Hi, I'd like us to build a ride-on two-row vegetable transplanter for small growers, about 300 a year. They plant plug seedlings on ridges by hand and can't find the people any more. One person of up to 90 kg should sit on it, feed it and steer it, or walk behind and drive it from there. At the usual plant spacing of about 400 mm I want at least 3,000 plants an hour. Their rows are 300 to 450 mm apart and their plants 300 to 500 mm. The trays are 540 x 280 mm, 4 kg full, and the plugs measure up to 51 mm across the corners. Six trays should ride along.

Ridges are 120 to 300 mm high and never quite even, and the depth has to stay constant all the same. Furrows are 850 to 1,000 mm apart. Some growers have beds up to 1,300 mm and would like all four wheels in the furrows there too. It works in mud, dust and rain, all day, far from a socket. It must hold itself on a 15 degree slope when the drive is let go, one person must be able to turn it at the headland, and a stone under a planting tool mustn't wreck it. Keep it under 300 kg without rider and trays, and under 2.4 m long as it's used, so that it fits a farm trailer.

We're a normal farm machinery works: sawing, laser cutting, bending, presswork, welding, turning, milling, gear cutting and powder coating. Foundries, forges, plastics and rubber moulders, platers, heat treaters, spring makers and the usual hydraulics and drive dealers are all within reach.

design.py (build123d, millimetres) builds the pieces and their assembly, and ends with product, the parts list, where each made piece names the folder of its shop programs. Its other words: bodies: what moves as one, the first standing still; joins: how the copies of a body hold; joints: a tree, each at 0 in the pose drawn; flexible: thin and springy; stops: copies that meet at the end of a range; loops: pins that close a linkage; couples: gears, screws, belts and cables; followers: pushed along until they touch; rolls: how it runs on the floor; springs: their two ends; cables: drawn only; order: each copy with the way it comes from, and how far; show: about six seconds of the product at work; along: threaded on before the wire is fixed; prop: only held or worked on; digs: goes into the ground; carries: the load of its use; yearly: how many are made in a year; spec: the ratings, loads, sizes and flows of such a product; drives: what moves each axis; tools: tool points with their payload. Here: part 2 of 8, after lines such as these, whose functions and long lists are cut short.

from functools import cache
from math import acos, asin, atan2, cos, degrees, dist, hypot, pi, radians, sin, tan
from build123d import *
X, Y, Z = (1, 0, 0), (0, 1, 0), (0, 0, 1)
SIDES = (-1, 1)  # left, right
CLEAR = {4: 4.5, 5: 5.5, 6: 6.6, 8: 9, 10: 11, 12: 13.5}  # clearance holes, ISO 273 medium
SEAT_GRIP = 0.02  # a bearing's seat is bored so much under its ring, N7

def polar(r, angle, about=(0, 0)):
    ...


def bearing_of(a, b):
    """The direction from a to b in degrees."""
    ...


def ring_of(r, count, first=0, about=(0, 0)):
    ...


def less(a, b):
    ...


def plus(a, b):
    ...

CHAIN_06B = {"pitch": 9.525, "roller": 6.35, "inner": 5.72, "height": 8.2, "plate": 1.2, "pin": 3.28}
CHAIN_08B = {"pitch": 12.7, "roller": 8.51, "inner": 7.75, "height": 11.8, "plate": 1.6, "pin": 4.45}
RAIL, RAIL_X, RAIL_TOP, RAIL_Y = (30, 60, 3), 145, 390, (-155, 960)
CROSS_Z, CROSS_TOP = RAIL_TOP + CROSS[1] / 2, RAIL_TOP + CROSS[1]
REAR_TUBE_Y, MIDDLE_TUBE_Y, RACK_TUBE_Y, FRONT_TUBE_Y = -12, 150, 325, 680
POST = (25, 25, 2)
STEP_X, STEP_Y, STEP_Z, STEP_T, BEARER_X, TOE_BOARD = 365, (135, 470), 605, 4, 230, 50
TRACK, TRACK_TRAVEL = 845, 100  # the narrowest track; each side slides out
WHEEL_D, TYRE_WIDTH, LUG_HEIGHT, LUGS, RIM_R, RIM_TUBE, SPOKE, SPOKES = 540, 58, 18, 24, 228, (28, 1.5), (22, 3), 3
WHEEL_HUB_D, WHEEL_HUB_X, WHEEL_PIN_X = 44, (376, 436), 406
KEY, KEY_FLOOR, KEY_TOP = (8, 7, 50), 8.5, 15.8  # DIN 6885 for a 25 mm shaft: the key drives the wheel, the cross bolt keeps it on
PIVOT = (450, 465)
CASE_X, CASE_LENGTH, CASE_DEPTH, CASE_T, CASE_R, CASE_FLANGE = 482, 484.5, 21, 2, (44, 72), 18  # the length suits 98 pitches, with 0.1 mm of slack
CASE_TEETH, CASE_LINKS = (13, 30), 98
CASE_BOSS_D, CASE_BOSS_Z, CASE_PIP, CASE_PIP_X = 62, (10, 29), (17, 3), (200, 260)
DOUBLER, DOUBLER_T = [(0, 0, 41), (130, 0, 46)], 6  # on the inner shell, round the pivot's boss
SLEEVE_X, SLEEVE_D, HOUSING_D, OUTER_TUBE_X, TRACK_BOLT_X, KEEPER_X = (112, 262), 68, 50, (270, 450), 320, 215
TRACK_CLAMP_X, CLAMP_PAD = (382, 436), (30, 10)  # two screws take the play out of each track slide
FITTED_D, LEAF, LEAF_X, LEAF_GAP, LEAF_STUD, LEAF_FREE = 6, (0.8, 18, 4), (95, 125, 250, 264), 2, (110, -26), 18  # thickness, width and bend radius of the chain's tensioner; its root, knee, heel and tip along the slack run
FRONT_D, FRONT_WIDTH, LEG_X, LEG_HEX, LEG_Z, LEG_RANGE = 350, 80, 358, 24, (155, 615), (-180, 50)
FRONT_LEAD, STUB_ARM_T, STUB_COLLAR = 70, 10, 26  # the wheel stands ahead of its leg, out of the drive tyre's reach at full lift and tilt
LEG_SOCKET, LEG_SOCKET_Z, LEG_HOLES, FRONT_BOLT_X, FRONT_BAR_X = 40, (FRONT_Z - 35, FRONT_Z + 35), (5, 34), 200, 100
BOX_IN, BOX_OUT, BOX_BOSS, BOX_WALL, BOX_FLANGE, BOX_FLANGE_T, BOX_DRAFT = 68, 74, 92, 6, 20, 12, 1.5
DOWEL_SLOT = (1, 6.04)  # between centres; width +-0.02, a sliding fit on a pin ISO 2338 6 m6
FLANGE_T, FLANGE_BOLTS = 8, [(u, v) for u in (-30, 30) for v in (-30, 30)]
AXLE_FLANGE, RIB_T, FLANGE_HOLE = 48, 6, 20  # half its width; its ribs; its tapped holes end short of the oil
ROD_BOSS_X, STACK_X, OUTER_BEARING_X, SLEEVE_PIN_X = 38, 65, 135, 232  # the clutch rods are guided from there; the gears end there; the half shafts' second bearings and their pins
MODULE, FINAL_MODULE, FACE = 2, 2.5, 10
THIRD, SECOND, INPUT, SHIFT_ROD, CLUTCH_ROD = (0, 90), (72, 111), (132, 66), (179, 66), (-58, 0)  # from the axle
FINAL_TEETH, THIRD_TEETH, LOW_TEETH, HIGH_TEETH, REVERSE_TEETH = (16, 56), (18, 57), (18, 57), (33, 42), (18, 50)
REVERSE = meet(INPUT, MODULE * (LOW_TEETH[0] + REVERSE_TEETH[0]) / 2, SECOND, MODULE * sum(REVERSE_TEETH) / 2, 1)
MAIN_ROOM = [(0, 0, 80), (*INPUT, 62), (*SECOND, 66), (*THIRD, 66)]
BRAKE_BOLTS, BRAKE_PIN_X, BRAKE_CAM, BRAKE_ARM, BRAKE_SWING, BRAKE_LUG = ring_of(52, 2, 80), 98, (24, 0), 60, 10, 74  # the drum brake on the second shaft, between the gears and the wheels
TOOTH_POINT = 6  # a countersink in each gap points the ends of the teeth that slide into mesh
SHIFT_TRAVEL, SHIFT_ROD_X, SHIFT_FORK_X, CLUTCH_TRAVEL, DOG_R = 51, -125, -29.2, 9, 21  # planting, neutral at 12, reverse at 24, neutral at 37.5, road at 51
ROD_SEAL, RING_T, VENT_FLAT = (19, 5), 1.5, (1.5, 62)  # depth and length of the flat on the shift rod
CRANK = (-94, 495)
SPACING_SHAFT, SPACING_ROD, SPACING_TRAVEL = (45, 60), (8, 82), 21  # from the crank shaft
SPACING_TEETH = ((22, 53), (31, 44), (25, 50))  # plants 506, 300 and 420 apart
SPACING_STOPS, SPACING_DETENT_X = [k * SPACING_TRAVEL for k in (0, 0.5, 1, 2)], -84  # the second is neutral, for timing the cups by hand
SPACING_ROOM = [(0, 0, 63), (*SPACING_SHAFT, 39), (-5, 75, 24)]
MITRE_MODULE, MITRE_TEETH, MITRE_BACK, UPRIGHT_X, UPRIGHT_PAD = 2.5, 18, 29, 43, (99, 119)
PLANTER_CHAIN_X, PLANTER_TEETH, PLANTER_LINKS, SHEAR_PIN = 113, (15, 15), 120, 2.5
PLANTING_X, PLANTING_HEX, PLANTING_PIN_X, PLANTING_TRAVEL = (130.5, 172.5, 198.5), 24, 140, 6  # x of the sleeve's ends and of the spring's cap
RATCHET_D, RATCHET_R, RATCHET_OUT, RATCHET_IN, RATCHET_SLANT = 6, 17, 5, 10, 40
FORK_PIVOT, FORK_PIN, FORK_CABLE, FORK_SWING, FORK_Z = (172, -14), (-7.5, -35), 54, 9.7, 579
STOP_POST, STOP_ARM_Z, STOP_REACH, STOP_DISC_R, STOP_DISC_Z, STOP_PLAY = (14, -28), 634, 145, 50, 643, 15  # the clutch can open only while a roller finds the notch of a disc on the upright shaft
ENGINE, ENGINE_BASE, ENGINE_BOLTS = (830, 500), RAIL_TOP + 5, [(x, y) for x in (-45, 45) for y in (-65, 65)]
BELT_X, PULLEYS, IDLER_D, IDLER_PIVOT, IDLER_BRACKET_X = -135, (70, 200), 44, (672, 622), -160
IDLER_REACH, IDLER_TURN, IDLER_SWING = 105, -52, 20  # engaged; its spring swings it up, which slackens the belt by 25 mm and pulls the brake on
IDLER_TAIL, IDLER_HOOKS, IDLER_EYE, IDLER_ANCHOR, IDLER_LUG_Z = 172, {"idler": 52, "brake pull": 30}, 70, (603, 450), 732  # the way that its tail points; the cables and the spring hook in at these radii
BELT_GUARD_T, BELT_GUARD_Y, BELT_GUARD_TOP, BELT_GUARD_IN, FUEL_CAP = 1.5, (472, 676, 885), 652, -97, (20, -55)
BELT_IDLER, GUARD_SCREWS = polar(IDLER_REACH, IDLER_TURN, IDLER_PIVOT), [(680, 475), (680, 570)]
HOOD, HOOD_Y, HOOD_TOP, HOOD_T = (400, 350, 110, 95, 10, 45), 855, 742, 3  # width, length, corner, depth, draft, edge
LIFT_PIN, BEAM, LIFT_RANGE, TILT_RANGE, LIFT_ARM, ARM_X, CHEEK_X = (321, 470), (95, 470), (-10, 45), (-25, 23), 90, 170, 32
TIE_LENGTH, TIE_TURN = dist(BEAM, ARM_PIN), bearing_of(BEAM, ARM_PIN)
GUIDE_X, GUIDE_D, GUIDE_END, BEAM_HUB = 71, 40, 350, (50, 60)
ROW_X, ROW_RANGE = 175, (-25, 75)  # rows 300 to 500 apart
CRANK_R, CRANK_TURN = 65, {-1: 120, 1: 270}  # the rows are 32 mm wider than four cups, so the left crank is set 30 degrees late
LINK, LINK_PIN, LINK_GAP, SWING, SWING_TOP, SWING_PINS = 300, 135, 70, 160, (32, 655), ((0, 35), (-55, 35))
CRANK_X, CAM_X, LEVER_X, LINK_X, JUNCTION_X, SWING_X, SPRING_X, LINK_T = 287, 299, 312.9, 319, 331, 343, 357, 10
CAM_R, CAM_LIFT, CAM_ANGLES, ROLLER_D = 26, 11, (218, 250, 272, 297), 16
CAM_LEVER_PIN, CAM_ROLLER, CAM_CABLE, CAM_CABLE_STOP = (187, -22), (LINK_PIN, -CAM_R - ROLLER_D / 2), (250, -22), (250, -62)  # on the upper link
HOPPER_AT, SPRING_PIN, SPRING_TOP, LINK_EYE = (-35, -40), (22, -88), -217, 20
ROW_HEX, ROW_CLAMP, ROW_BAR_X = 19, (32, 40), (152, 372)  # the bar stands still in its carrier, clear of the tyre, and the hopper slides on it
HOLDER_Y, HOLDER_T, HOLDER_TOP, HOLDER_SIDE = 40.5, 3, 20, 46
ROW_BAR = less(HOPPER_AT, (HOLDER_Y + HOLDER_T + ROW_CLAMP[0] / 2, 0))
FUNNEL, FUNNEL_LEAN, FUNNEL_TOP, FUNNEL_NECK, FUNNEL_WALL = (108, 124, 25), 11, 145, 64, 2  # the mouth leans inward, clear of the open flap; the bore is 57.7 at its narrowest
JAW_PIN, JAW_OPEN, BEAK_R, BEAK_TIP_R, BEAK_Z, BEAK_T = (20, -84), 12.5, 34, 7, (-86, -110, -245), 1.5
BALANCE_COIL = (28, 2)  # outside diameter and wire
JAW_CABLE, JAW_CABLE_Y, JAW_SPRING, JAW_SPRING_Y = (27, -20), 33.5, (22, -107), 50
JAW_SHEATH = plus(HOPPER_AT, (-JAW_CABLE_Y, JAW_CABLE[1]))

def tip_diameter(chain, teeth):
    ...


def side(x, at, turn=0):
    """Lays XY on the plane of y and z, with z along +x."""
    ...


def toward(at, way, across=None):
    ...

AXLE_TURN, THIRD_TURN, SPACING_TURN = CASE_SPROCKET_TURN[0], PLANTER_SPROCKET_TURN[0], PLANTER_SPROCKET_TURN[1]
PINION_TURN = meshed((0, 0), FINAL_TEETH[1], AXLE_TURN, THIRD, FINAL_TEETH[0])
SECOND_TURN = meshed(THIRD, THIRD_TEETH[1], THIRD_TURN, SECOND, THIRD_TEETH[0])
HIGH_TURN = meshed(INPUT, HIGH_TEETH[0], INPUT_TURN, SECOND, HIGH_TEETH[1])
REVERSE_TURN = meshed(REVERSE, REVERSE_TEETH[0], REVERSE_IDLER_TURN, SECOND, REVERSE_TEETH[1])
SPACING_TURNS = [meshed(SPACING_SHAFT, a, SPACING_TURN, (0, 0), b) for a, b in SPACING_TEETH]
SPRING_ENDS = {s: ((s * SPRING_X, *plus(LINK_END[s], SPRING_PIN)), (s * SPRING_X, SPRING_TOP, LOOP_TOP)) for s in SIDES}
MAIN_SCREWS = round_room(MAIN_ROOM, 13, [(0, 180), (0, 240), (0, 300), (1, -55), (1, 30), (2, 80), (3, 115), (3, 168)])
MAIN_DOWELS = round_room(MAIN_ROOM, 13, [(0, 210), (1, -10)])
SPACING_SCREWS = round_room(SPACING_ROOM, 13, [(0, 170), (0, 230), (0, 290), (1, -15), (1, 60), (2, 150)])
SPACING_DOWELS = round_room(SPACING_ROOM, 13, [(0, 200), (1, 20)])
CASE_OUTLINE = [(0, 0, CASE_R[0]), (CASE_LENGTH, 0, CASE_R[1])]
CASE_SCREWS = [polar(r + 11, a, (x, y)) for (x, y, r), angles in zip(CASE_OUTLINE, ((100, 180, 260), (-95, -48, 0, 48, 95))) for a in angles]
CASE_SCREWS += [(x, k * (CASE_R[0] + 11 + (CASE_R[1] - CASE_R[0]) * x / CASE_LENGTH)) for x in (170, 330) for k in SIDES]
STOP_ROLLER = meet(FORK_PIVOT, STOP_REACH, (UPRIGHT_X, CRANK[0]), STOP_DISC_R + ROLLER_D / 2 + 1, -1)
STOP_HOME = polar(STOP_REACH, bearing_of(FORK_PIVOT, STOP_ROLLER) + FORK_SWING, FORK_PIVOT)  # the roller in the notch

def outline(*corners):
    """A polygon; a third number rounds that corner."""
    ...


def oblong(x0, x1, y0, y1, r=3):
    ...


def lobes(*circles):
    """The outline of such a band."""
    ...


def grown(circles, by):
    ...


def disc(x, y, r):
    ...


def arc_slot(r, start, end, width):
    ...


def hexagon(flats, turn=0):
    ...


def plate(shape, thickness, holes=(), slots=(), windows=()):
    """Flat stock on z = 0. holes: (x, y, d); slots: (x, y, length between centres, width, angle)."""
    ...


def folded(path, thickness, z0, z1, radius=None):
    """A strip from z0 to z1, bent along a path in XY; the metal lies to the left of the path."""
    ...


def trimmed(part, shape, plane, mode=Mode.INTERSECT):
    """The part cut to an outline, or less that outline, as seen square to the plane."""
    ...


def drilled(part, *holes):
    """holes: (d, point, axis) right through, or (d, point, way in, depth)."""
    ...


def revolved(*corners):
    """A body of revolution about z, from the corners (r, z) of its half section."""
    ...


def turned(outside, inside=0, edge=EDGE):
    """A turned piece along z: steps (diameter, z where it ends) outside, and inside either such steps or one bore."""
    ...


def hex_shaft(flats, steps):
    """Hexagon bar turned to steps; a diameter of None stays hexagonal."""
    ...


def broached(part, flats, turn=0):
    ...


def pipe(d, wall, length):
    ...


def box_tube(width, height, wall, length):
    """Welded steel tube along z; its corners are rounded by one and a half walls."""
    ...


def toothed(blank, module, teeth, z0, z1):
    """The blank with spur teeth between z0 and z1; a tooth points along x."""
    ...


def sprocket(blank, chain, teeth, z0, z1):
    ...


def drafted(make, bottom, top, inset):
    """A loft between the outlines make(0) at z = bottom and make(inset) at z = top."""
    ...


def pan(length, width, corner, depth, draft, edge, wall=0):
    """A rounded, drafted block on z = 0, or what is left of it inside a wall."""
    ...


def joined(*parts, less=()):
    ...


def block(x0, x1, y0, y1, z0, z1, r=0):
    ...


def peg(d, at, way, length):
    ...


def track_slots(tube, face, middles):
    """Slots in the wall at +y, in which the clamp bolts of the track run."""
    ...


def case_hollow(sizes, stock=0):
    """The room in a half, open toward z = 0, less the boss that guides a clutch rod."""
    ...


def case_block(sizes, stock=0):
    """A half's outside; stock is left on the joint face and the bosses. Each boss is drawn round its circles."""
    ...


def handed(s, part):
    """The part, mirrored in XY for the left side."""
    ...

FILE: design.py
def dowel_slot(dowels):
    """The right half takes the second dowel in a slot that points at the first: one sets its place, the other its turn"""
    with BuildPart() as slot:
        with BuildSketch():
            with Locations(dowels[1]):
                SlotCenterToCenter(*DOWEL_SLOT, rotation=bearing_of(*dowels))
        extrude(amount=BOX_FLANGE_T + 1)
    return slot.part


def machined_half(s, casting, seats, screws, dowels, taps, rods):
    """seats: (x, y, [(d, depth from the joint face), ...]); taps: (x, y, thread, depth) and the rods' seals, from outside."""
    holes = [(d, (x, y, 0), (0, 0, s), depth) for x, y, steps in seats for d, depth in steps]
    holes += [(CLEAR[6] if s > 0 else 6, (*p, 0), (0, 0, s), BOX_FLANGE_T + 1) for p in screws]
    holes += [(6, (*p, 0), (0, 0, s), BOX_FLANGE_T + 1) for p in (dowels[:1] if s > 0 else dowels)]
    holes += [(d, (x, y, s * BOX_BOSS), (0, 0, -s), depth) for x, y, d, depth in taps]
    holes += [(ROD_SEAL[0], (*p, s * BOX_BOSS), (0, 0, -s), ROD_SEAL[1]) for p in rods]
    half = drilled(casting, *holes)
    return joined(half, less=[dowel_slot(dowels)]) if s > 0 else half


def seat(at, outside, width, seal=0, shaft=0):
    """A bearing's seat, then its seal's and the shaft's way out, or a relief for the inner ring."""
    beyond = [(seal, BOX_IN + width + 7), (shaft + 3, BOX_BOSS + 1)] if seal else [(outside - 6, BOX_IN + width + 2)]
    return (*at, [(outside - SEAT_GRIP, BOX_IN + width), *beyond])


def main_half(s):
    """Bosses, seats and tapped holes of the main gearbox."""
    axle = [(*FLANGE_BOLTS[k], 11) for k in (0, 2, 3, 1)] + [(*CLUTCH_ROD, 13)]
    entry = [(*INPUT, 23.5)] + [(*REVERSE, 16)] * (s < 0)
    brake = [plus(SECOND, p) for p in BRAKE_BOLTS * (s > 0)]
    second = [(*brake[0], 10), (*SECOND, 23.5), (*brake[1], 10), (*SECOND, 23.5)] if brake else [(*SECOND, 23.5)]
    bosses = [axle, [(*THIRD, 26)], second, [(*SHIFT_ROD, 12), *entry]]
    seats = [seat((0, 0), 47, 14, 35, 20), seat(THIRD, 40, 12, 30 * (s > 0), 17), seat(SECOND, 35, 11, 26 * (s > 0), 15), seat(INPUT, 35, 11, 26 * (s < 0), 15)]
    seats += [(*p, [(12.05, BOX_BOSS + 1)]) for p in (SHIFT_ROD, CLUTCH_ROD)] + [(*REVERSE, [(12, BOX_BOSS + 1)])] * (s < 0)
    taps = [(*p, 10, FLANGE_HOLE) for p in FLANGE_BOLTS] + [(*p, 6, FLANGE_HOLE) for p in brake]
    d, face, (x, y, z) = OIL_PORTS[s]
    pad = drafted(lambda by: oblong(x - 15 + by, x + 15 - by, *sorted((y - 25 * s, y + s * (2 - by))), 2), 2, 62, 1.5)
    port = {"pads": [pad], "cross": [(d, (x, y, z), (0, -s, 0), 20)], "spots": [(face, (x, y, z), (0, s, 0), 3)]}
    return {"room": MAIN_ROOM, "bosses": bosses, "guides": [CLUTCH_ROD], "seats": seats, "screws": MAIN_SCREWS, "dowels": MAIN_DOWELS, "rods": [SHIFT_ROD, CLUTCH_ROD], "taps": taps, **port}


OIL_PORTS = {1: (16, 25, (50, 187, 45)), -1: (16, 25, (0, -93, -45))}  # thread, spot face and its place: filler; drain and suction


def spacing_half(s):
    """The same for the spacing gearbox; its right half carries the upright shaft."""
    bosses = [[*[(*FLANGE_BOLTS[k], 10) for k in (1, 0, 2)], (*SPACING_SHAFT, 26), *[(*SPACING_ROD, 14)] * (s < 0)]]
    seats = [(0, 0, [(47 - SEAT_GRIP, BOX_IN + 14), (40, BOX_BOSS + 1)]), seat(SPACING_SHAFT, 40, 12, 30 * (s > 0), 17)] + [(*SPACING_ROD, [(12.05, BOX_BOSS + 1)])] * (s < 0)
    pads = [drafted(lambda by: oblong(-17 + by, 17 - by, 90, UPRIGHT_PAD[1] - 1 - by, 4), 2, 62, 1.5)] * (s > 0)
    cross = [(21, (0, UPRIGHT_PAD[1], UPRIGHT_X), (0, -1, 0), 26) if s > 0 else (8, (SPACING_ROD[0], SPACING_ROD[1] + 16, SPACING_DETENT_X), (0, -1, 0), 13)]
    return {"room": SPACING_ROOM, "bosses": bosses, "seats": seats, "screws": SPACING_SCREWS, "dowels": SPACING_DOWELS, "pads": pads, "guides": [], "rods": [], "taps": [(*p, 8, BOX_BOSS - BOX_IN + 1) for p in FLANGE_BOLTS], "cross": cross, "spots": []}


def gearbox_half(s, sizes):
    casting = handed(s, joined(case_block(sizes), less=[case_hollow(sizes)]))
    return drilled(machined_half(s, casting, *[sizes[k] for k in ("seats", "screws", "dowels", "taps", "rods")]), *sizes["cross"], *sizes["spots"])


@cache
def make_left_gearbox_half():
    return gearbox_half(-1, main_half(-1))


@cache
def make_right_gearbox_half():
    return gearbox_half(1, main_half(1))


@cache
def make_left_spacing_box_half():
    return gearbox_half(-1, spacing_half(-1))


@cache
def make_right_spacing_box_half():
    return gearbox_half(1, spacing_half(1))


def gear(sizes):
    """sizes: module; teeth as (number, z from, z to); hub as steps; bore; turn of a hexagon bore, or None for a round one."""
    module, rims, steps, bore, turn = sizes
    blank = turned([(d or bore + 5, end) for d, end in steps], edge=0)
    for teeth, z0, z1 in rims:
        blank = toothed(blank, module, teeth, z0, z1)
    return drilled(blank, (bore, (0, 0, 0), Z)) if turn is None else broached(blank, bore, turn % 60)


def gear_blank(sizes):
    """The gear as it leaves the lathe."""
    module, rims, steps, bore, _ = sizes
    tips = {end: module * (teeth + 2) for teeth, _, end in rims}
    return turned([(d or tips[end], end) for d, end in steps], bore, 0)


def tooth_gaps(sizes, ends):
    """Where each gap of a gear opens, at its near (0) or far (1) end, and the way into it."""
    module, [(teeth, *faces)], *_ = sizes
    return [((*p, faces[k]), (0, 0, 1 - 2 * k)) for k in ends for p in ring_of(module * teeth / 2 + 0.3, teeth, 180 / teeth)]


def pointed_gear(sizes, ends):
    """Its teeth end in a wedge, which turns the other gear aside as they slide into mesh."""
    with BuildPart() as piece:
        add(gear(sizes))
        with Locations([Plane(at, z_dir=way).offset(-0.2) for at, way in tooth_gaps(sizes, ends)]):
            Cone(TOOTH_POINT / 2 + 0.2, 0, TOOTH_POINT / 2 + 0.2, align=(Align.CENTER, Align.CENTER, Align.MIN), mode=Mode.SUBTRACT)
    return piece.part


def hub_gear(teeth, hub, bore, turn=0, face=FACE, hub_d=30):
    return (MODULE, [(teeth, hub, hub + face)], [(hub_d, hub), (None, hub + face)], bore, turn)


SLIDING_GEAR = (MODULE, [(LOW_TEETH[0], 0, 10)], [(None, 10), (28, 13), (30, 29.6), (27, 38), (25.04, 48)], 17, 0)
ROAD_GEAR = (MODULE, [(HIGH_TEETH[0], 0, 10)], [(None, 10)], 25, None)
LOW_GEAR = hub_gear(LOW_TEETH[1], 5.9, 17)
REVERSE_GEAR = hub_gear(REVERSE_TEETH[1], 14, 17, SECOND_TURN - REVERSE_TURN)
HIGH_GEAR = (MODULE, [(HIGH_TEETH[1], 0, 10)], [(None, 10), (30, 20)], 17, SECOND_TURN - HIGH_TURN)
SECOND_PINION = (MODULE, [(THIRD_TEETH[0], 0, 14.9)], [(None, 14.9)], 17, 0)
THIRD_GEAR = hub_gear(THIRD_TEETH[1], 14.9, 19, face=14, hub_d=32)
FINAL_PINION = (FINAL_MODULE, [(FINAL_TEETH[0], 0, 25)], [(None, 25), (31, 48.5)], 19, THIRD_TURN - PINION_TURN)
FINAL_GEAR = (FINAL_MODULE, [(FINAL_TEETH[1], 0, 20)], [(None, 20)], 19, None)
REVERSE_IDLER = (MODULE, [(REVERSE_TEETH[0], 0, 10)], [(None, 10)], 12.05, None)
SPACING_CLUSTER = (MODULE, [(a, 14.5 * k, 14.5 * k + FACE - 2) for k, (a, _) in enumerate(SPACING_TEETH)], [(None, 8), (32, 14.5), (None, 22.5), (32, 29), (None, 37), (29, 45.4), (36, 48.4)], 19, 0)
LEAD_INS = {"Sliding gear": (0, 1), "Road gear": (1,), "Low gear": (1,), "High gear": (0,), "Reverse idler": (0, 1)}
WIDE_GEAR, CLOSE_GEAR, MIDDLE_GEAR = [hub_gear(b, hub, 19, CRANK_TURN[1] - turn, face) for (_, b), hub, face, turn in zip(SPACING_TEETH, (2.8, 25.5, 25.5), (8, FACE, FACE), SPACING_TURNS)]


@cache
def make_sliding_gear():
    return pointed_gear(SLIDING_GEAR, LEAD_INS["Sliding gear"])


@cache
def make_road_gear():
    """Pressed on the sliding gear."""
    return pointed_gear(ROAD_GEAR, LEAD_INS["Road gear"])


@cache
def make_low_gear():
    return pointed_gear(LOW_GEAR, LEAD_INS["Low gear"])


@cache
def make_reverse_gear():
    return gear(REVERSE_GEAR)


@cache
def make_high_gear():
    return pointed_gear(HIGH_GEAR, LEAD_INS["High gear"])


@cache
def make_second_pinion():
    return gear(SECOND_PINION)


@cache
def make_third_gear():
    return gear(THIRD_GEAR)


@cache
def make_final_pinion():
    return gear(FINAL_PINION)


@cache
def make_final_gear():
    """Its three pins stand out on both sides and drive the side clutches."""
    return drilled(gear(FINAL_GEAR), *[(8, (*p, 0), Z) for p in ring_of(DOG_R, 3)], *[(20, (*p, 0), Z) for p in ring_of(45, 6, 30)])


@cache
def make_reverse_idler():
    return pointed_gear(REVERSE_IDLER, LEAD_INS["Reverse idler"])


@cache
def make_spacing_cluster():
    return gear(SPACING_CLUSTER)


@cache
def make_wide_spacing_gear():
    return gear(WIDE_GEAR)


@cache
def make_middle_spacing_gear():
    return gear(MIDDLE_GEAR)


@cache
def make_close_spacing_gear():
    return gear(CLOSE_GEAR)


INPUT_END, PULLEY_PIN_X, SPROCKET_PIN_X, TANG = 148, -113, 124, (5, 8)


@cache
def make_input_shaft():
    shaft = hex_shaft(17, [(15, INPUT_END - BOX_IN), (None, INPUT_END + BOX_IN), (15, INPUT_END + BOX_IN + 11)])
    return drilled(shaft, (5, (0, 0, INPUT_END + PULLEY_PIN_X), X))


@cache
def make_second_shaft():
    """Its right end carries the brake's drum."""
    end = BOX_IN + 11
    return drilled(hex_shaft(17, [(15, end - STACK_X), (None, end + STACK_X), (15, end + BRAKE_PIN_X + 12)]), (5, (0, 0, end + BRAKE_PIN_X), X))


@cache
def make_second_shaft_washer():
    """It bears on the inner ring alone, and keeps the gears off the cast wall."""
    return turned([(21, BOX_IN - STACK_X)], 15.1, 0.3)


@cache
def make_third_shaft_washer():
    return turned([(24, BOX_IN - STACK_X)], 17.1, 0.3)


@cache
def make_sprocket_shaft():
    """The third shaft of the main gearbox."""
    start = BOX_IN + 12
    return drilled(hex_shaft(19, [(17, start - STACK_X), (None, start + STACK_X), (17, start + SPROCKET_PIN_X + 9)]), (SHEAR_PIN, (0, 0, start + SPROCKET_PIN_X), X))


@cache
def make_idler_pin():
    return turned([(12.03, 24), (16, 56.8), (12, 67.2), (11.5, 68.3), (12, 70)], edge=0.3)


@cache
def make_gear_spacer():
    return pipe(26, 1.8, 52.4)


@cache
def make_second_shaft_spacer():
    return pipe(24, 2, 55)


@cache
def make_mitre_spacer():
    return pipe(26, 1.8, 43)


@cache
def make_half_shaft():
    return drilled(hex_shaft(22, [(17, 10), (None, 64.7), (20, 247.7)]), (6, (0, 0, SLEEVE_PIN_X - 0.3), X))


@cache
def make_clutch_sleeve():
    """The face with the dogs' holes is hardened."""
    sleeve = broached(turned([(58, 8), (32, 16.4), (44, 20)]), 22)
    return drilled(sleeve, *[(8.6, (*p, 0), Z, 8) for p in ring_of(DOG_R, 6)])


@cache
def make_clutch_spring():
    return pipe(32, 3, 34)


@cache
def make_spring_seat():
    return turned([(38, 2.4), (26, 3)], 20.1, 0.3)


def fork(reach, groove, eye=9):
    """Its prongs straddle a groove at the origin; its rod is welded in at x = reach."""
    r = groove / 2 + 0.3
    mouth = outline((-10, -r), (r, -r, r - 0.01), (r, r, r - 0.01), (-10, r))
    return plate(outline((-4, -r - 6, 2), (12, -r - 6, 12), (reach + 10, -eye, 6), (reach + 10, eye, 6), (12, r + 6, 12), (-4, r + 6, 2)), 8, [(reach, 0, 12)], windows=[mouth])


@cache
def make_clutch_fork():
    return fork(-CLUTCH_ROD[0], 32, 14)


@cache
def make_shift_fork():
    return fork(dist(SHIFT_ROD, INPUT), 27)


@cache
def make_spacing_fork():
    return fork(dist(SPACING_ROD, SPACING_SHAFT), 29)


def fork_rod(length):
    """The cable's nipple hooks into the cross hole."""
    return drilled(pipe(12, 0, length), (3, (0, 0, length - 6), X))


@cache
def make_clutch_rod():
    return fork_rod(90)


@cache
def make_shift_rod():
    """The flat on its left end lets oil in and out of the rod cover."""
    depth, length = VENT_FLAT
    return joined(fork_rod(227), less=[block(6 - depth, 7, -6, 6, -1, length)])


@cache
def make_shift_spring():
    """Returns the rod toward planting gear with 28 to 69 N, so that its cable only pulls."""
    return pipe(17, 1.5, BOX_IN - SHIFT_FORK_X - 8)


SPACING_ROD_X = 21.2


@cache
def make_spacing_rod():
    """The detent's ball drops into its holes."""
    return drilled(turned([(12, 113.4), (8, 125.4)]), *[(3, (6, 0, SPACING_ROD_X - SPACING_DETENT_X - shift), (-1, 0, 0), 3) for shift in SPACING_STOPS])


@cache
def make_rod_cover():
    """Pressed into the gearbox over the shift rod's left end."""
    return turned([(ROD_SEAL[0] + 0.06, ROD_SEAL[1]), (17, 42)], [(13, 39), (0, 42)])


def housing_flange(half, drop, bore, bolt, feet):
    """An angle that is bolted to a gearbox, and stands on a rail. x is the product's, y is up."""
    angle = folded([(0, half), (0, -drop), (RAIL_X + 20 - BOX_BOSS, -drop)], FLANGE_T, -half, half)
    angle = trimmed(angle, outline((-half, -200), (half, -200), (half, half, 16), (-half, half, 16)), Plane((0, 0, 0), Z, (-1, 0, 0)))
    return drilled(angle, (bore, (0, 0, 0), X), *[(CLEAR[bolt], (0, v, u), X) for u, v in FLANGE_BOLTS], *[(CLEAR[8], (RAIL_X - BOX_BOSS, 0, s * feet), Y) for s in SIDES])


@cache
def make_axle_flange():
    return housing_flange(AXLE_FLANGE, PIVOT[1] - RAIL_TOP, 48.2, 10, 35)


@cache
def make_flange_rib():
    """One at each edge of the axle flange takes the lift's moment from its web to the rail."""
    return plate(outline((10, 0), (35, 0), (35, 8, 3), (8, 60, 3), (0, 60), (0, 10)), RIB_T)


@cache
def make_axle_housing():
    """The pivot sleeve turns on it, the keeper bolt runs in its groove, and it holds the half shaft's second bearing. The drive sleeve's pin goes in through its cross hole."""
    groove, length, start = KEEPER_X - BOX_BOSS, SLEEVE_X[1] - BOX_BOSS - 0.3, OUTER_BEARING_X - BOX_BOSS
    _, ring, width = BEARINGS["6904"]
    housing = turned([(48, FLANGE_T), (HOUSING_D - 0.06, groove - 4.2), (43, groove + 4.2), (HOUSING_D - 0.06, length)], [(ring + 1, start), (ring - SEAT_GRIP, start + width), (32, length)])
    return drilled(housing, (8, (0, 0, SLEEVE_PIN_X - BOX_BOSS), X))


@cache
def make_crank_flange():
    return housing_flange(43, CRANK[1] - RAIL_TOP, 50.2, 8, 28)


@cache
def make_crank_housing():
    length = CRANK_X - CRANK_RING - 1 - BOX_BOSS
    return turned([(50, FLANGE_T), (54, length)], [(43, length - 13), (47 - SEAT_GRIP, length)])


def hub_sprocket(chain, teeth, steps, z0, z1, bore=0):
    return sprocket(turned([(d or tip_diameter(chain, teeth), end) for d, end in steps], bore, 0.3), chain, teeth, z0, z1)


@cache
def make_planter_sprocket():
    """Its cross pin shears if a beak strikes a stone."""
    return drilled(hub_sprocket(CHAIN_06B, PLANTER_TEETH[0], [(None, 5.2), (30, 22)], 0, 5.2, 17.05), (SHEAR_PIN, (0, 0, SPROCKET_PIN_X - PLANTER_CHAIN_X + 2.6), X))


# The sprocket runs free on the spacing shaft and drives it through three slanted pins in a sprung sleeve. In reverse they ride out
# of its holes, so that cups and beaks never run backwards; the planting lever draws them out for headland and road


@cache
def make_spacing_shaft():
    z = lambda x: x + BOX_IN + 12
    groove = z(PLANTER_CHAIN_X - 2.7)
    shaft = hex_shaft(19, [(17, z(-BOX_IN)), (None, z(BOX_IN)), (17, groove - 1.1), (16.2, groove), (17, z(PLANTING_X[2] - 0.2))])
    return drilled(shaft, (4, (0, 0, z(PLANTING_PIN_X)), Y), (8, (0, 0, z(PLANTING_X[2] - 0.2)), (0, 0, -1), 20))


CLUTCH_SPROCKET, CLUTCH_SPROCKET_BORE = (CHAIN_06B, PLANTER_TEETH[1], [(None, 5.2), (30, 10), (46, 20)], 0, 5.2), 19


@cache
def make_clutch_sprocket():
    """The face with the ratchet holes is hardened; the seat of the bush is ground afterwards."""
    blank = hub_sprocket(*CLUTCH_SPROCKET, CLUTCH_SPROCKET_BORE)
    return drilled(blank, *[(CLEAR[RATCHET_D], (*p, 20), (0, 0, -1), 6) for p in ring_of(RATCHET_R, 6, 30)])


@cache
def make_planting_hub():
    hub = plate(hexagon(PLANTING_HEX), PLANTING_X[2] - PLANTING_X[0] - 0.1)
    return drilled(hub, (17.05, (0, 0, 0), Z), (4, (0, 0, PLANTING_PIN_X - PLANTING_X[0] - 0.1), Y))


@cache
def make_planting_sleeve():
    length = PLANTING_X[1] - PLANTING_X[0]
    sleeve = broached(turned([(46, 16), (34, length - 5), (44, length)]), PLANTING_HEX)
    return drilled(sleeve, *[(RATCHET_D, (*p, 0), Z, RATCHET_IN + 2) for p in ring_of(RATCHET_R, 3, 30)])


RATCHET_MIDDLE = RATCHET_IN + RATCHET_OUT - RATCHET_D / 2 * tan(radians(RATCHET_SLANT))


@cache
def make_ratchet_pin():
    """Its tall side, at +x, is the one that is driven."""
    with BuildPart() as pin:
        with BuildSketch():
            Circle(RATCHET_D / 2 + 0.01)
        extrude(amount=RATCHET_IN + RATCHET_OUT + 1)
        split(bisect_by=Plane.XY.offset(RATCHET_MIDDLE).rotated((0, -RATCHET_SLANT, 0)), keep=Keep.BOTTOM)
    return pin.part


@cache
def make_planting_spring():
    return pipe(33, 2, PLANTING_X[2] - PLANTING_X[1])


@cache
def make_spring_cap():
    return plate(disc(0, 0, 18), 3, [(0, 0, CLEAR[8])])

@cache
def make_planting_crank():
    """Its pin draws the sleeve out by the collar."""
    return plate(lobes((0, 0, 12), (*FORK_PIN, 8)) + lobes((0, 0, 11), (FORK_CABLE, 0, 7)) + lobes((0, 0, 10), (*STOP_POST, 12)), 6, [(0, 0, 10.1), (*FORK_PIN, 6), (FORK_CABLE, 0, 4)])


@cache
def make_stop_post():
    return pipe(16, 0, STOP_ARM_Z - FORK_Z - 6)


@cache
def make_stop_arm():
    """Its roller rides on the stop disc, and keeps the clutch in until the notch comes round."""
    roller, knee = less(STOP_ROLLER, FORK_PIVOT), less(STOP_POST, (60, 4))
    return plate(lobes((*STOP_POST, 12), (*knee, 11)) + lobes((*knee, 11), (*roller, 9)), 6, [(*roller, 6.02)])


@cache
def make_stop_disc():
    """It turns once with the cranks. The roller in its notch also keeps the beaks from sinking."""
    r, half = dist(STOP_HOME, (UPRIGHT_X, CRANK[0])), ROLLER_D / 2 + 0.5
    mouth = outline(*[polar(half, k * (STOP_PLAY + 90), polar(out, k * STOP_PLAY)) for k, out in ((-1, r), (-1, 2 * r), (1, 2 * r), (1, r))], (r, 0))
    return plate(disc(0, 0, STOP_DISC_R) - arc_slot(r, -STOP_PLAY, STOP_PLAY, 2 * half) - mouth, 6, [(0, 0, 20.2)])


@cache
def make_stop_disc_hub():
    return drilled(turned([(20, 6), (24, 24)], 15.05), (4, (0, 0, 16), X))


@cache
def make_planting_bracket():
    post = RAIL_X + POST[0] / 2 - FORK_PIVOT[0]
    return plate(outline((post, -12), (14, -12, 5), (FORK_CABLE + 11, 40, 8), (FORK_CABLE + 11, 70, 3), (FORK_CABLE - 14, 70, 5), (post, 16)), 8, [(0, 0, 8)])


# ---------------------------------------------------------------- Pivot tubes, chain cases and wheels


@cache
def make_drive_sleeve():
    """Pinned to the half shaft; the case's hexagon shaft slides in it when the track is set."""
    return drilled(broached(turned([(29, 40), (26, 170)], [(20.1, 140), (17, 170)]), 17), (6, (0, 0, 17), X))


@cache
def make_pivot_sleeve():
    length = SLEEVE_X[1] - SLEEVE_X[0]
    return drilled(turned([(SLEEVE_D, length)], [(55, 25), (52, length - 25), (55, length)]), (8, (SLEEVE_D / 2, 0, KEEPER_X - SLEEVE_X[0]), (-1, 0, 0), 10))


@cache
def make_pivot_end_plate():
    return plate(oblong(-36, 36, -36, 36, 16), 8, [(0, 0, 31)])


OUTER_TUBE, INNER_TUBE, FRONT_BAR = (50, 50, 4.5), (40, 40, 5), (30, 30, 4)  # cold-drawn, without a weld bead; the slides have 1 mm of play
TRACK_SLOT = [TRACK_BOLT_X + TRACK_TRAVEL / 2 - OUTER_TUBE_X[0]]


@cache
def make_outer_track_tube():
    """The stop bolt runs in its top, and the clamp screws come through its floor."""
    tube = track_slots(box_tube(*OUTER_TUBE, OUTER_TUBE_X[1] - OUTER_TUBE_X[0]), OUTER_TUBE[1] / 2, TRACK_SLOT)
    return drilled(tube, *[(CLEAR[10], (0, -OUTER_TUBE[1] / 2, x - OUTER_TUBE_X[0]), Y, OUTER_TUBE[2] + 1) for x in TRACK_CLAMP_X])


@cache
def make_clamp_pad():
    """Gives the track's clamp screws their thread; both bear on the inner tube at the widest track."""
    half = CLAMP_PAD[0] / 2
    return plate(oblong(-half, half, TRACK_CLAMP_X[0] - 13, TRACK_CLAMP_X[1] + 13, 4), CLAMP_PAD[1], [(0, x, 10) for x in TRACK_CLAMP_X])


@cache
def make_lift_arm():
    """Its flanks pass the side clutch's adjuster at full lift and tilt."""
    return plate(disc(0, 0, 45) + lobes((0, 0, 36), (LIFT_ARM, 0, 20)), 8, [(0, 0, SLEEVE_D + 0.2), (LIFT_ARM, 0, 20)])


@cache
def make_inner_track_tube():
    """Its bolt only ends the slide's travel."""
    return drilled(box_tube(*INNER_TUBE, CASE_X - CASE_BOSS_Z[1] - OUTER_TUBE_X[0]), (8, (0, 21, TRACK_BOLT_X - OUTER_TUBE_X[0]), (0, -1, 0), 7))

# Two pressed shells close round a chain
# Fitted screws locate one on the other and take the wheel's shear; their holes and the bearings' seats are cut in one jig after welding


def case_pip(under):
    """A round boss that stiffens the shell's face."""
    r, height = CASE_PIP[0] - under * tan(radians(15)), CASE_PIP[1]
    return revolved((0, 0), (r, 0), (r - height / tan(radians(30)), height, 5 - under), (0, height))


def case_form(under, margin):
    """The solid under the shell's outer face (under = 0) or its inner face (under = CASE_T)."""
    top, draft = CASE_T - under, 8
    slab = Pos(0, 0, -20) * lobes(*grown(CASE_OUTLINE, CASE_FLANGE + margin))
    dome = Pos(0, 0, top) * lobes(*grown(CASE_OUTLINE, -under * tan(radians(45 - draft / 2))))
    with BuildPart() as form:
        extrude(slab, amount=20 + top, dir=Z)
        extrude(dome, amount=CASE_DEPTH - CASE_T, dir=Z, taper=draft)
        fillet(form.edges().group_by(Axis.Z)[-1], 8 - under)
        foot = [e for e in form.edges().filter_by_position(Axis.Z, top - 0.01, top + 0.01) if dome.distance_to(e @ 0.5) < 0.1]
        fillet(foot, 4 + under)
        for x in CASE_PIP_X:
            add(Pos(x, 0, CASE_DEPTH - under) * case_pip(under))
    return form.part


CASE_HOLES = [(0, 0, CASE_BOSS_D + 0.2), (CASE_LENGTH, 0, CASE_BOSS_D + 0.2), *[(*p, FITTED_D) for p in CASE_SCREWS]]


@cache
def make_case_shell():
    return drilled(joined(case_form(0, 0), less=[case_form(CASE_T, 5)]), *[(d, (x, y, 0), Z) for x, y, d in CASE_HOLES])


def case_boss(seat_):
    length = CASE_BOSS_Z[1] - CASE_BOSS_Z[0]
    return turned([(CASE_BOSS_D, length)], [(seat_, BEARINGS["6205"][2]), (44, 16), (26.5, length)])


@cache
def make_case_boss():
    """Seat of a sealed 6205, bored after welding and located by the shell's reamed holes; the narrow gap round the shaft keeps mud out."""
    return case_boss(BEARINGS["6205"][1] - SEAT_GRIP)


@cache
def make_case_doubler():
    """Welded round the boss and along the shell's rounded edge, it leads the wheel's side load from the track tube into the shell's wall."""
    return plate(lobes(*DOUBLER), DOUBLER_T, [(0, 0, CASE_BOSS_D + 0.2)])


LEAF_ROOT = CHAIN_08B["height"] / 2 + LEAF_GAP
LEAF_PATH = [(LEAF_X[0], LEAF_ROOT), (LEAF_X[1] + 10, LEAF_ROOT), (LEAF_X[2], LEAF_ROOT - LEAF_GAP - 0.05), (LEAF_X[3], LEAF_ROOT + 1.5)]


@cache
def make_chain_tensioner():
    """A leaf that lifts the slack run with 9 N, and takes up 40 mm of sag as the chain wears. x is along the run's pitch line, and y points down."""
    t, width, radius = LEAF
    floor, (x, y) = CASE_T - CASE_DEPTH, LEAF_STUD
    tab = side(LEAF_X[0], (0, 0)) * folded([(y - 9, floor), (LEAF_ROOT + t, floor), (LEAF_ROOT + t, 0)], t, 0, LEAF_X[1] - LEAF_X[0], radius)
    return drilled(joined(folded(LEAF_PATH, t, -width / 2, width / 2, 10), tab), (CLEAR[6], (x, y, 0), Z))


@cache
def make_case_pinion():
    pinion = hub_sprocket(CHAIN_08B, CASE_TEETH[0], [(25, 15), (31, 21.5), (None, 28.5), (31, 35), (25, 50)], 21.5, 28.5)
    return drilled(broached(pinion, 17), (4, (0, 0, 18.2), Y))


@cache
def make_track_shaft():
    return drilled(plate(hexagon(17), 250), (4, (0, 0, 18.2 + 250 - 50), Y))


@cache
def make_wheel_sprocket():
    return broached(hub_sprocket(CHAIN_08B, CASE_TEETH[1], [(46, 6.3), (None, 13.3), (46, 19.6)], 6.3, 13.3), 27)


WHEEL_SHAFT_X = (WHEEL_HUB_X[0] - 2, CASE_X + CASE_BOSS_Z[1] + 1)


@cache
def make_wheel_shaft():
    """Turned end for end, it takes the wheel outside the case, for tracks of 1150 to 1350."""
    middle, length = CASE_X - WHEEL_SHAFT_X[0], WHEEL_SHAFT_X[1] - WHEEL_SHAFT_X[0]
    shaft = hex_shaft(27, [(25, middle - CASE_BOSS_Z[0]), (None, middle + CASE_BOSS_Z[0]), (25, length)])
    pin = WHEEL_PIN_X - WHEEL_SHAFT_X[0]
    return drilled(joined(shaft, less=[key_seat(pin) * make_key_8x7x50()]), (10, (0, 0, length), (0, 0, -1), 22), (8.2, (0, 0, pin), X))


def key_seat(z):
    return Plane((0, KEY_FLOOR, z), Z, Y).location


@cache
def make_wheel_hub():
    hub = trimmed(turned([(WHEEL_HUB_D, WHEEL_HUB_X[1] - WHEEL_HUB_X[0])], 25.1), outline(*[(x, k * (KEY[0] / 2 + 0.02)) for x, k in ((0, -1), (KEY_TOP, -1), (KEY_TOP, 1), (0, 1))]), Plane.XY, Mode.SUBTRACT)
    return drilled(hub, (8.2, (0, 0, WHEEL_PIN_X - WHEEL_HUB_X[0]), Y))


SPOKE_ENDS = (19, RIM_R - 9)
SPOKE_COPES = [(WHEEL_HUB_D, (0, 0, 0), X), (RIM_TUBE[0], (0, 0, RIM_R - 0.3), Y)]


@cache
def make_spoke():
    """Coped to the hub and to the rim, so that both welds run on a closed joint. Its origin is the wheel's centre."""
    return drilled(Pos(0, 0, SPOKE_ENDS[0]) * pipe(*SPOKE, SPOKE_ENDS[1] - SPOKE_ENDS[0]), *SPOKE_COPES)


@cache
def make_wheel_rim():
    with BuildPart() as rim:
        Torus(RIM_R, RIM_TUBE[0] / 2)
        Torus(RIM_R, RIM_TUBE[0] / 2 - RIM_TUBE[1], mode=Mode.SUBTRACT)
    return rim.part


def tyre_body():
    """Carcass and lugs: bars across the crown, each with a short nose along it."""
    half, crown, inside = TYRE_WIDTH / 2, WHEEL_D / 2 - LUG_HEIGHT, RIM_R - RIM_TUBE[0] / 2 - 5
    carcass = revolved((inside, -13, 8), (crown - 9, -half + 2, 8), (crown, -9, 20), (crown, 9, 20), (crown - 9, half - 2, 8), (inside, 13, 8))
    bar = trimmed(plate(outline((crown - 17, -10), (WHEEL_D / 2, -5), (WHEEL_D / 2, 5), (crown - 17, 10)), 2 * half).moved(Pos(0, 0, -half)), outline((crown - 17, -half + 5), (crown - 8, -half), (WHEEL_D / 2 - 5, -half + 1), (WHEEL_D / 2 - 0.05, -12), (WHEEL_D / 2 - 0.05, 12), (WHEEL_D / 2 - 5, half - 1), (crown - 8, half), (crown - 17, half - 5)), Plane.XZ)
    nose = plate(outline((crown - 4, 0), (WHEEL_D / 2 - 2, 0), (WHEEL_D / 2 - 3, 19), (crown - 4, 25)), 12).moved(Pos(0, 0, -6))
    lug = joined(bar, nose)
    with BuildPart() as tyre:
        add(carcass)
        with PolarLocations(0, LUGS):
            add(lug)
    return tyre.part


def solid_rim():
    with BuildPart() as rim:
        with BuildSketch(Plane.XZ):
            with Locations(Pos(RIM_R, 0) * Rot(0, 0, 180)):
                Circle(RIM_TUBE[0] / 2)
        revolve(axis=Axis.Z)
    return rim.part


def spoke_ways():
    return [peg(SPOKE[0], (*p, 0), (*p, 0), 40) for p in ring_of(RIM_R - 40, SPOKES, 90)]


@cache
def make_drive_tyre():
    """Moulded round the rim."""
    return joined(tyre_body(), less=[solid_rim(), *spoke_ways()])


@cache
def make_front_track_bar():
    return drilled(box_tube(*FRONT_BAR, LEG_X - LEG_SOCKET / 2 - FRONT_BAR_X), (CLEAR[8], (0, 16, FRONT_BOLT_X - FRONT_BAR_X), (0, -1, 0), 7))


@cache
def make_nut_plate():
    return plate(oblong(FRONT_BAR_X - FRONT_BOLT_X, 15, -9, 9), 8, [(0, 0, 8)])


@cache
def make_leg_socket():
    half, height = LEG_SOCKET / 2, LEG_SOCKET_Z[1] - LEG_SOCKET_Z[0]
    return drilled(broached(block(-half, half, -half, half, 0, height), LEG_HEX + 0.2), (8, (0, half, height - 12), (0, -1, 0), 9))


LEG_PINS = (LEG_SOCKET_Z[0] - LEG_RANGE[1] - 3, LEG_SOCKET_Z[1] - LEG_RANGE[0] + 3)


@cache
def make_front_leg():
    """A row of holes marks the heights that it is set to."""
    holes = [LEG_PINS[0], *[LEG_PINS[1] - k * LEG_HOLES[1] for k in range(LEG_HOLES[0])]]
    return drilled(plate(hexagon(LEG_HEX), LEG_Z[1] - LEG_Z[0]), *[(6, (0, 0, z - LEG_Z[0]), Y) for z in holes])


@cache
def make_stub_arm():
    """Welded to the leg's outer flat; the stub axle's collar is welded into it."""
    return plate(lobes((0, 5, 25), (FRONT_LEAD, 0, 22)), STUB_ARM_T, [(FRONT_LEAD, 0, STUB_COLLAR + 0.2)])


FRONT_HUB = 70


@cache
def make_stub_axle():
    collar = TRACK / 2 - FRONT_HUB / 2 - 0.2 - LEG_X - LEG_HEX / 2
    end = collar + FRONT_HUB + 0.4
    return turned([(STUB_COLLAR, collar), (19.95, end), (19, end + 1.3), (19.95, end + 5)], edge=0.3)


# ---------------------------------------------------------------- Lift
# One cylinder pushes a beam that swings both chain cases; a second, in the right tie, levels the machine

EYE = 24  # width of the eyes on the tie rod and the tilt cylinder


@cache
def make_lift_beam():
    half = ARM_X + EYE / 2 + 5.5
    steps = [(30, 3.7), (28.6, 5.3), (30, 2 * half - 5.3), (28.6, 2 * half - 3.7), (30, 2 * half)]
    return drilled(turned(steps, edge=0.3), (6, (0, 0, half), Y), (6, (0, 0, half + GUIDE_X), Y))


@cache
def make_beam_hub():
    half, length = BEAM_HUB[0] / 2, BEAM_HUB[1]
    return drilled(block(-half, half, -half, half, 0, length), (30, (0, 0, 0), Z), (6, (0, 0, length / 2), Y))


@cache
def make_guide_bar():
    """Keeps the beam square when one wheel carries more than the other: 70 MPa on a side slope, 215 with a wheel in the air."""
    return pipe(GUIDE_D, 0, GUIDE_END - BEAM[0] - BEAM_HUB[0] / 2)


def clevis_pin(grip_):
    return turned([(26, 4), (20.05, 4.2 + grip_), (19, 5.5 + grip_), (19.9, 9 + grip_)], edge=0.3)


@cache
def make_cylinder_pin():
    return clevis_pin(2 * CHEEK_X + 16)


@cache
def make_arm_pin():
    return clevis_pin(EYE + 17)


@cache
def make_tie_eye():
    return turned([(36, EYE)], 20.1)


@cache
def make_beam_eye():
    return turned([(46, EYE)], 30.1)


@cache
def make_tie_rod():
    return pipe(16, 0, TIE_LENGTH - 41)


@cache
def make_idler_arm():
    """The clutch's cable lifts its tail with 210 N, 10.8 N m: 5.1 go into the return spring, and the rest keeps 60 N or more in the belt's slack run."""
    on_tail = lambda r: polar(r, IDLER_TAIL - IDLER_TURN)
    shape = lobes((0, 0, 15), (IDLER_REACH, 0, 14)) + lobes((0, 0, 14), (*on_tail(IDLER_EYE), 9.4))
    return plate(shape, 8, [(0, 0, 10.1), (IDLER_REACH, 0, 10), *[(*on_tail(r), 4) for r in (*IDLER_HOOKS.values(), IDLER_EYE)]])


IDLER_SPRING = (polar(IDLER_EYE, IDLER_TAIL, IDLER_PIVOT), IDLER_ANCHOR)
IDLER_SPRING_ENDS = [(IDLER_BRACKET_X + 4, *polar(r, bearing_of(*IDLER_SPRING), at)) for r, at in zip((12.5, -9), IDLER_SPRING)]


@cache
def make_idler_spring():
    """Pulls with 74 N, and with 52 N when the clutch is out. That is 85 N on the brake's arm, 20 N m: 12.4 hold machine and rider on 20 degrees, in any gear or none."""
    return pipe(15, 1.6, dist(*IDLER_SPRING_ENDS))


BELT_GUARD_FACE, HEEL_Z = 8 - IDLER_BRACKET_X, STEP_Z - 20


@cache
def make_belt_guard():
    """Covers the belt from the step to the engine; it is notched for the lift arm, the front axle and the pump's coupling. z is the product's y, and y is up"""
    (rear, hood, front), top, low, (y, z) = BELT_GUARD_Y, BELT_GUARD_TOP, CROSS_TOP + 5, ENGINE
    guard = folded([(-BELT_GUARD_IN, top), (BELT_GUARD_FACE, top), (BELT_GUARD_FACE, low)], BELT_GUARD_T, rear, front)
    axle = [(FRONT_TUBE_Y - 40, low), (FRONT_TUBE_Y - 28, low + 10), (FRONT_TUBE_Y + 28, low + 10), (FRONT_TUBE_Y + 40, low)]
    coupling = [(y - 19, low), (y - 19, z + 19, 18), (y + 19, z + 19, 18), (y + 19, low)]
    shape = outline((rear, top + 5), (rear, HEEL_Z, 5), (505, HEEL_Z - 20, 15), (505, low, 15), *axle, *coupling, (front, low, 30), (front, 560, 30), (790, 642, 20), (hood, 642, 3), (hood, top + 5))
    guard = joined(trimmed(guard, shape, Plane((0, 0, 0), Z, (-1, 0, 0))), less=[block(132, 200, 642, top + 5, IDLER_PIVOT[0] - 68, hood + 1)])
    return drilled(guard, (12, (0, *IDLER_PIVOT[::-1]), X), *[(CLEAR[6], (0, z, y), X) for y, z in GUARD_SCREWS])


@cache
def make_heel_guard():
    """Welded under the belt guard's roof: it shuts the end toward the step, and the side toward the gearbox"""
    rear, hood, _ = BELT_GUARD_Y
    wall = folded([(2 - BELT_GUARD_FACE, rear), (BELT_GUARD_IN, rear), (BELT_GUARD_IN, hood)], BELT_GUARD_T, HEEL_Z - 25, BELT_GUARD_TOP)
    return trimmed(wall, outline((rear - 1, HEEL_Z), (rear + 15, HEEL_Z), (rear + 40, HEEL_Z - 25), (hood + 1, HEEL_Z - 25), (hood + 1, BELT_GUARD_TOP), (rear - 1, BELT_GUARD_TOP)), Plane.YZ)


HOOD_SCREWS = (-25, 60)


@cache
def make_hood_bracket():
    strip = folded([(HOOD_Y + HOOD_SCREWS[0] - 14, HOOD_TOP - HOOD_T - 5), (HOOD_Y + 85, HOOD_TOP - HOOD_T - 5), (RAIL_Y[1] + RAIL[0], HOOD_TOP - 70), (RAIL_Y[1] + RAIL[0], RAIL_TOP - RAIL[1])], 5, -25, 25)
    return drilled(strip, *[(5, (HOOD_Y + y, 0, 0), Y) for y in HOOD_SCREWS], *[(CLEAR[8], (0, RAIL_TOP - RAIL[1] / 2, z), X) for z in (-15, 15)])


@cache
def make_heat_shield():
    """Between silencer and hood, with air on both sides. z is the product's y, and y is up"""
    top = HOOD_TOP - HOOD_T - 5
    return folded([(10, top), (32, top), (48, top - 24), (135, top - 24), (135, HOOD_TOP - HOOD[3] - 20)][::-1], 1.5, 835, 935, 3)


@cache
def make_hood():
    """Open below, with vents over the silencer; the fuel cap stands out of it."""
    vents = [(16, (x, y, 0), Z) for x in (-110, -82, -54) for y in (10, 38, 66)]
    return drilled(joined(pan(*HOOD), less=[pan(*HOOD, HOOD_T)]), *vents, (56, (FUEL_CAP[0], ENGINE[0] + FUEL_CAP[1] - HOOD_Y, 0), Z), *[(CLEAR[5], (0, y, 0), Z) for y in HOOD_SCREWS])


# ---------------------------------------------------------------- Planters
# Each hopper hangs upright from two parallelograms
# The hoppers hang to one side of the links, so each pivot is a sealed double-row bearing, whose inner ring is clamped between two shims

CRANK_ARM_T, PIVOT_SEAT, CAM_SCREW, CRANK_RING, SHIM = CAM_X - CRANK_X, 30 - SEAT_GRIP, (-18, 0), 2, 1
CRANK_SCREWS = {-1: 180, 1: 90}


@cache
def make_crank_shaft():
    return plate(hexagon(ROW_HEX), 2 * CAM_X)


@cache
def make_crank_ring():
    """Between crank arm and inner ring."""
    return plate(disc(0, 0, 14), CRANK_RING, [(0, 0, 22.2)])


@cache
def make_crank_arm():
    """Its twelve-point bore sets it on the hexagon in steps of 30 degrees, and its screw goes in whichever hole meets a flat. For each 13 mm that the
    rows are set wider, the left arm goes back a step and the cups are timed anew, so that each funnel meets its cup just before the top of the stroke."""
    arm = plate(lobes((0, 0, 23), (CRANK_R, 0, 17)), CRANK_ARM_T, [(CRANK_R, 0, 10), (CRANK_R + CAM_SCREW[0], 0, 6)])
    return drilled(broached(broached(arm, ROW_HEX), ROW_HEX, 30), *[(6, (*polar(24, a), CRANK_ARM_T / 2), (*polar(-1, a), 0), 16) for a in CRANK_SCREWS.values()])


@cache
def make_jaw_cam():
    """Opens the jaws just after the bottom of the stroke, and lets them shut near the top."""
    rise, dwell, drop, rest = CAM_ANGLES
    with BuildSketch() as shape:
        with BuildLine():
            ThreePointArc(polar(CAM_R, rest), polar(CAM_R, 90), polar(CAM_R, rise))
            Line(polar(CAM_R, rise), polar(CAM_R + CAM_LIFT, dwell))
            ThreePointArc(*[polar(CAM_R + CAM_LIFT, a) for a in (dwell, (dwell + drop) / 2, drop)])
            Line(polar(CAM_R + CAM_LIFT, drop), polar(CAM_R, rest))
        make_face()
        fillet(shape.vertices(), 10)
    return plate(shape.sketch, 8, [(0, 0, 12.1), (*CAM_SCREW, CLEAR[6])])


@cache
def make_crank_spacer():
    return pipe(17, 2.4, LINK_X - CAM_X - 8)


@cache
def make_upper_link():
    bar = lobes((0, 0, 14), (LINK_PIN, 0, 23)) + lobes((LINK_PIN, 0, 22), (LINK, 0, 14))
    lugs = lobes((*CAM_LEVER_PIN, 11), (CAM_LEVER_PIN[0], 0, 15)) + lobes((*CAM_CABLE_STOP, 11), (CAM_CABLE_STOP[0], 0, 12))
    return plate(bar + lugs + disc(0, 0, LINK_EYE) + disc(LINK, 0, LINK_EYE), LINK_T, [(0, 0, PIVOT_SEAT), (LINK, 0, PIVOT_SEAT), (LINK_PIN, 0, 32 - SEAT_GRIP), (*CAM_LEVER_PIN, 8), (*CAM_CABLE_STOP, 10)])


def link(length):
    return plate(lobes((0, 0, 14), (length, 0, 14)) + disc(0, 0, LINK_EYE) + disc(length, 0, LINK_EYE), LINK_T, [(0, 0, PIVOT_SEAT), (length, 0, PIVOT_SEAT)])


@cache
def make_lower_link():
    return link(LINK)


@cache
def make_swing_arm():
    return link(SWING)


@cache
def make_junction_plate():
    pins = [(0, 0), (0, -LINK_GAP), *SWING_PINS]
    return plate(lobes((*pins[1], 14), (*pins[2], 14), (*pins[3], 14)), LINK_T, [(*p, 10) for p in pins])


@cache
def make_carrier_plate():
    """The jaws' cable passes through it."""
    shape = lobes((0, 0, 14), (*ROW_BAR, 21), (*SPRING_PIN, 12)) + lobes((0, -LINK_GAP, 14), (0, -30, 14)) + disc(*JAW_SHEATH, 15)
    return plate(shape, LINK_T, [(0, 0, 10), (0, -LINK_GAP, 10), (*ROW_BAR, 22.2), (*SPRING_PIN, 8), (*JAW_SHEATH, 14), (-28, -42, 26)])


@cache
def make_row_clamp():
    half, length = ROW_CLAMP[0] / 2, ROW_CLAMP[1]
    return drilled(broached(block(-half, half, -half, half, 0, length), ROW_HEX + 0.1), (6, (0, half, length / 2), (0, -1, 0), 8))


@cache
def make_cam_lever():
    roller, cable = less(CAM_ROLLER, CAM_LEVER_PIN), less(CAM_CABLE, CAM_LEVER_PIN)
    return plate(lobes((*roller, 8), (0, 0, 11)) + lobes((0, 0, 10), (*cable, 7)), 6, [(0, 0, 10.1), (*roller, 6.02), (*cable, 4)])


@cache
def make_roller_spacer():
    """Covers the plain part of the cam follower's stud."""
    return turned([(10, 3)], 6.1, 0.3)


@cache
def make_cable_stop():
    """The sheath's ferrule sits in its socket, and the wire goes through."""
    socket = toward((0, 6.5, LINK_T + 5), (0, -1, 0)) * revolved((0, 0), (3, 0), (3, 7), (0, 8.8))
    return drilled(joined(turned([(10.03, LINK_T), (13, LINK_T + 10)]), less=[socket]), (3, (0, 0, LINK_T + 5), Y))


def balance_spring(s):
    """Carries half of a planter's weight. It hangs aslant between the carrier's bolt and the rail carrier."""
    way = Vector(SPRING_ENDS[s][1]) - Vector(SPRING_ENDS[s][0])
    return pipe(*BALANCE_COIL, way.length - 9.3 - BALANCE_COIL[0] / 2 * abs(way.Y / way.Z))


@cache
def make_left_balance_spring():
    return balance_spring(-1)


@cache
def make_right_balance_spring():
    return balance_spring(1)


@cache
def make_holder_cheek():
    """The jaws hang between two of them."""
    right = [(6, -68, 4), (8, -98, 8), (58, -98, 10), (58, -30, 5), (HOLDER_SIDE + 6, -22, 4), (HOLDER_SIDE + 6, HOLDER_TOP)]
    holes = [(k * JAW_PIN[0], JAW_PIN[1], 6.1) for k in SIDES] + [(k * 48, z, 8) for k in SIDES for z in (-84, -44)]
    return plate(outline(*right, *[(-x, *rest) for x, *rest in right[::-1]]), HOLDER_T, holes)


@cache
def make_holder_top():
    """The funnel sits in it."""
    return plate(oblong(-HOLDER_SIDE - 6, HOLDER_SIDE + 6, -HOLDER_Y, HOLDER_Y, 1), HOLDER_T, [(0, 0, FUNNEL_NECK)])


@cache
def make_holder_side():
    """The adjuster of the jaws' cable screws into it."""
    return plate(oblong(-HOLDER_Y, HOLDER_Y, -32, HOLDER_TOP - HOLDER_T, 1), 6, [(k * JAW_CABLE_Y, JAW_CABLE[1], 8) for k in SIDES])


ROW_CLAMP_X = ROW_X + HOLDER_SIDE + 6 - ROW_CLAMP[1]
ROW_PINS = (ROW_CLAMP_X + ROW_RANGE[0] - 2.5, ROW_CLAMP_X + ROW_CLAMP[1] + ROW_RANGE[1] + 2.5)


@cache
def make_row_bar():
    start, end = ROW_BAR_X
    return drilled(plate(hexagon(ROW_HEX), end - start), *[(5, (0, 0, x - start), Y) for x in ROW_PINS])


def funnel_body(wall):
    """The funnel's outside, or what lies so far inside it."""
    with BuildPart() as funnel:
        with BuildSketch(Plane.XY.offset(HOLDER_TOP + wall)):
            RectangleRounded(74 - 2 * wall, 74 - 2 * wall, 36 - wall)
        with BuildSketch(Plane.XY.offset(FUNNEL_TOP)):
            with Locations((-FUNNEL_LEAN, 0)):
                RectangleRounded(FUNNEL[0] - 2 * wall, FUNNEL[1] - 2 * wall, FUNNEL[2] - wall)
        loft(ruled=True)
    r = FUNNEL_NECK / 2 + 0.04 - wall
    land = [(r, HOLDER_TOP - HOLDER_T), (r, HOLDER_TOP)] if not wall else [(r, HOLDER_TOP + wall)]
    return joined(funnel.part, revolved((0, BEAK_Z[0] - 6), (r - 1.2, BEAK_Z[0] - 6), *land, (0, land[-1][1])))


FUNNEL_BARB = HOLDER_TOP - HOLDER_T - 0.2


def funnel_bore():
    """With a window over each barb, through which the core forms its face."""
    r = FUNNEL_NECK / 2 + 0.7
    window = drafted(lambda by: outline((-3 - by, 25), (3 + by, 25), (3 + by, r + by), (-3 - by, r + by)), FUNNEL_BARB, HOLDER_TOP + 6, 0.2)
    return joined(funnel_body(FUNNEL_WALL), window, Rot(0, 0, 180) * window)


@cache
def make_funnel():
    """Two barbs snap under the holder's top"""
    r = FUNNEL_NECK / 2
    barb = side(-3, (0, 0)) * plate(outline((r - 1.5, FUNNEL_BARB - 6), (r - 0.3, FUNNEL_BARB - 6), (r + 0.7, FUNNEL_BARB - 1), (r + 0.7, FUNNEL_BARB), (r - 1.5, FUNNEL_BARB)), 6)
    return joined(funnel_body(0), barb, Rot(0, 0, 180) * barb, less=[funnel_bore()])


YOKE_T, YOKE_Y = 4, HOLDER_Y - 0.5
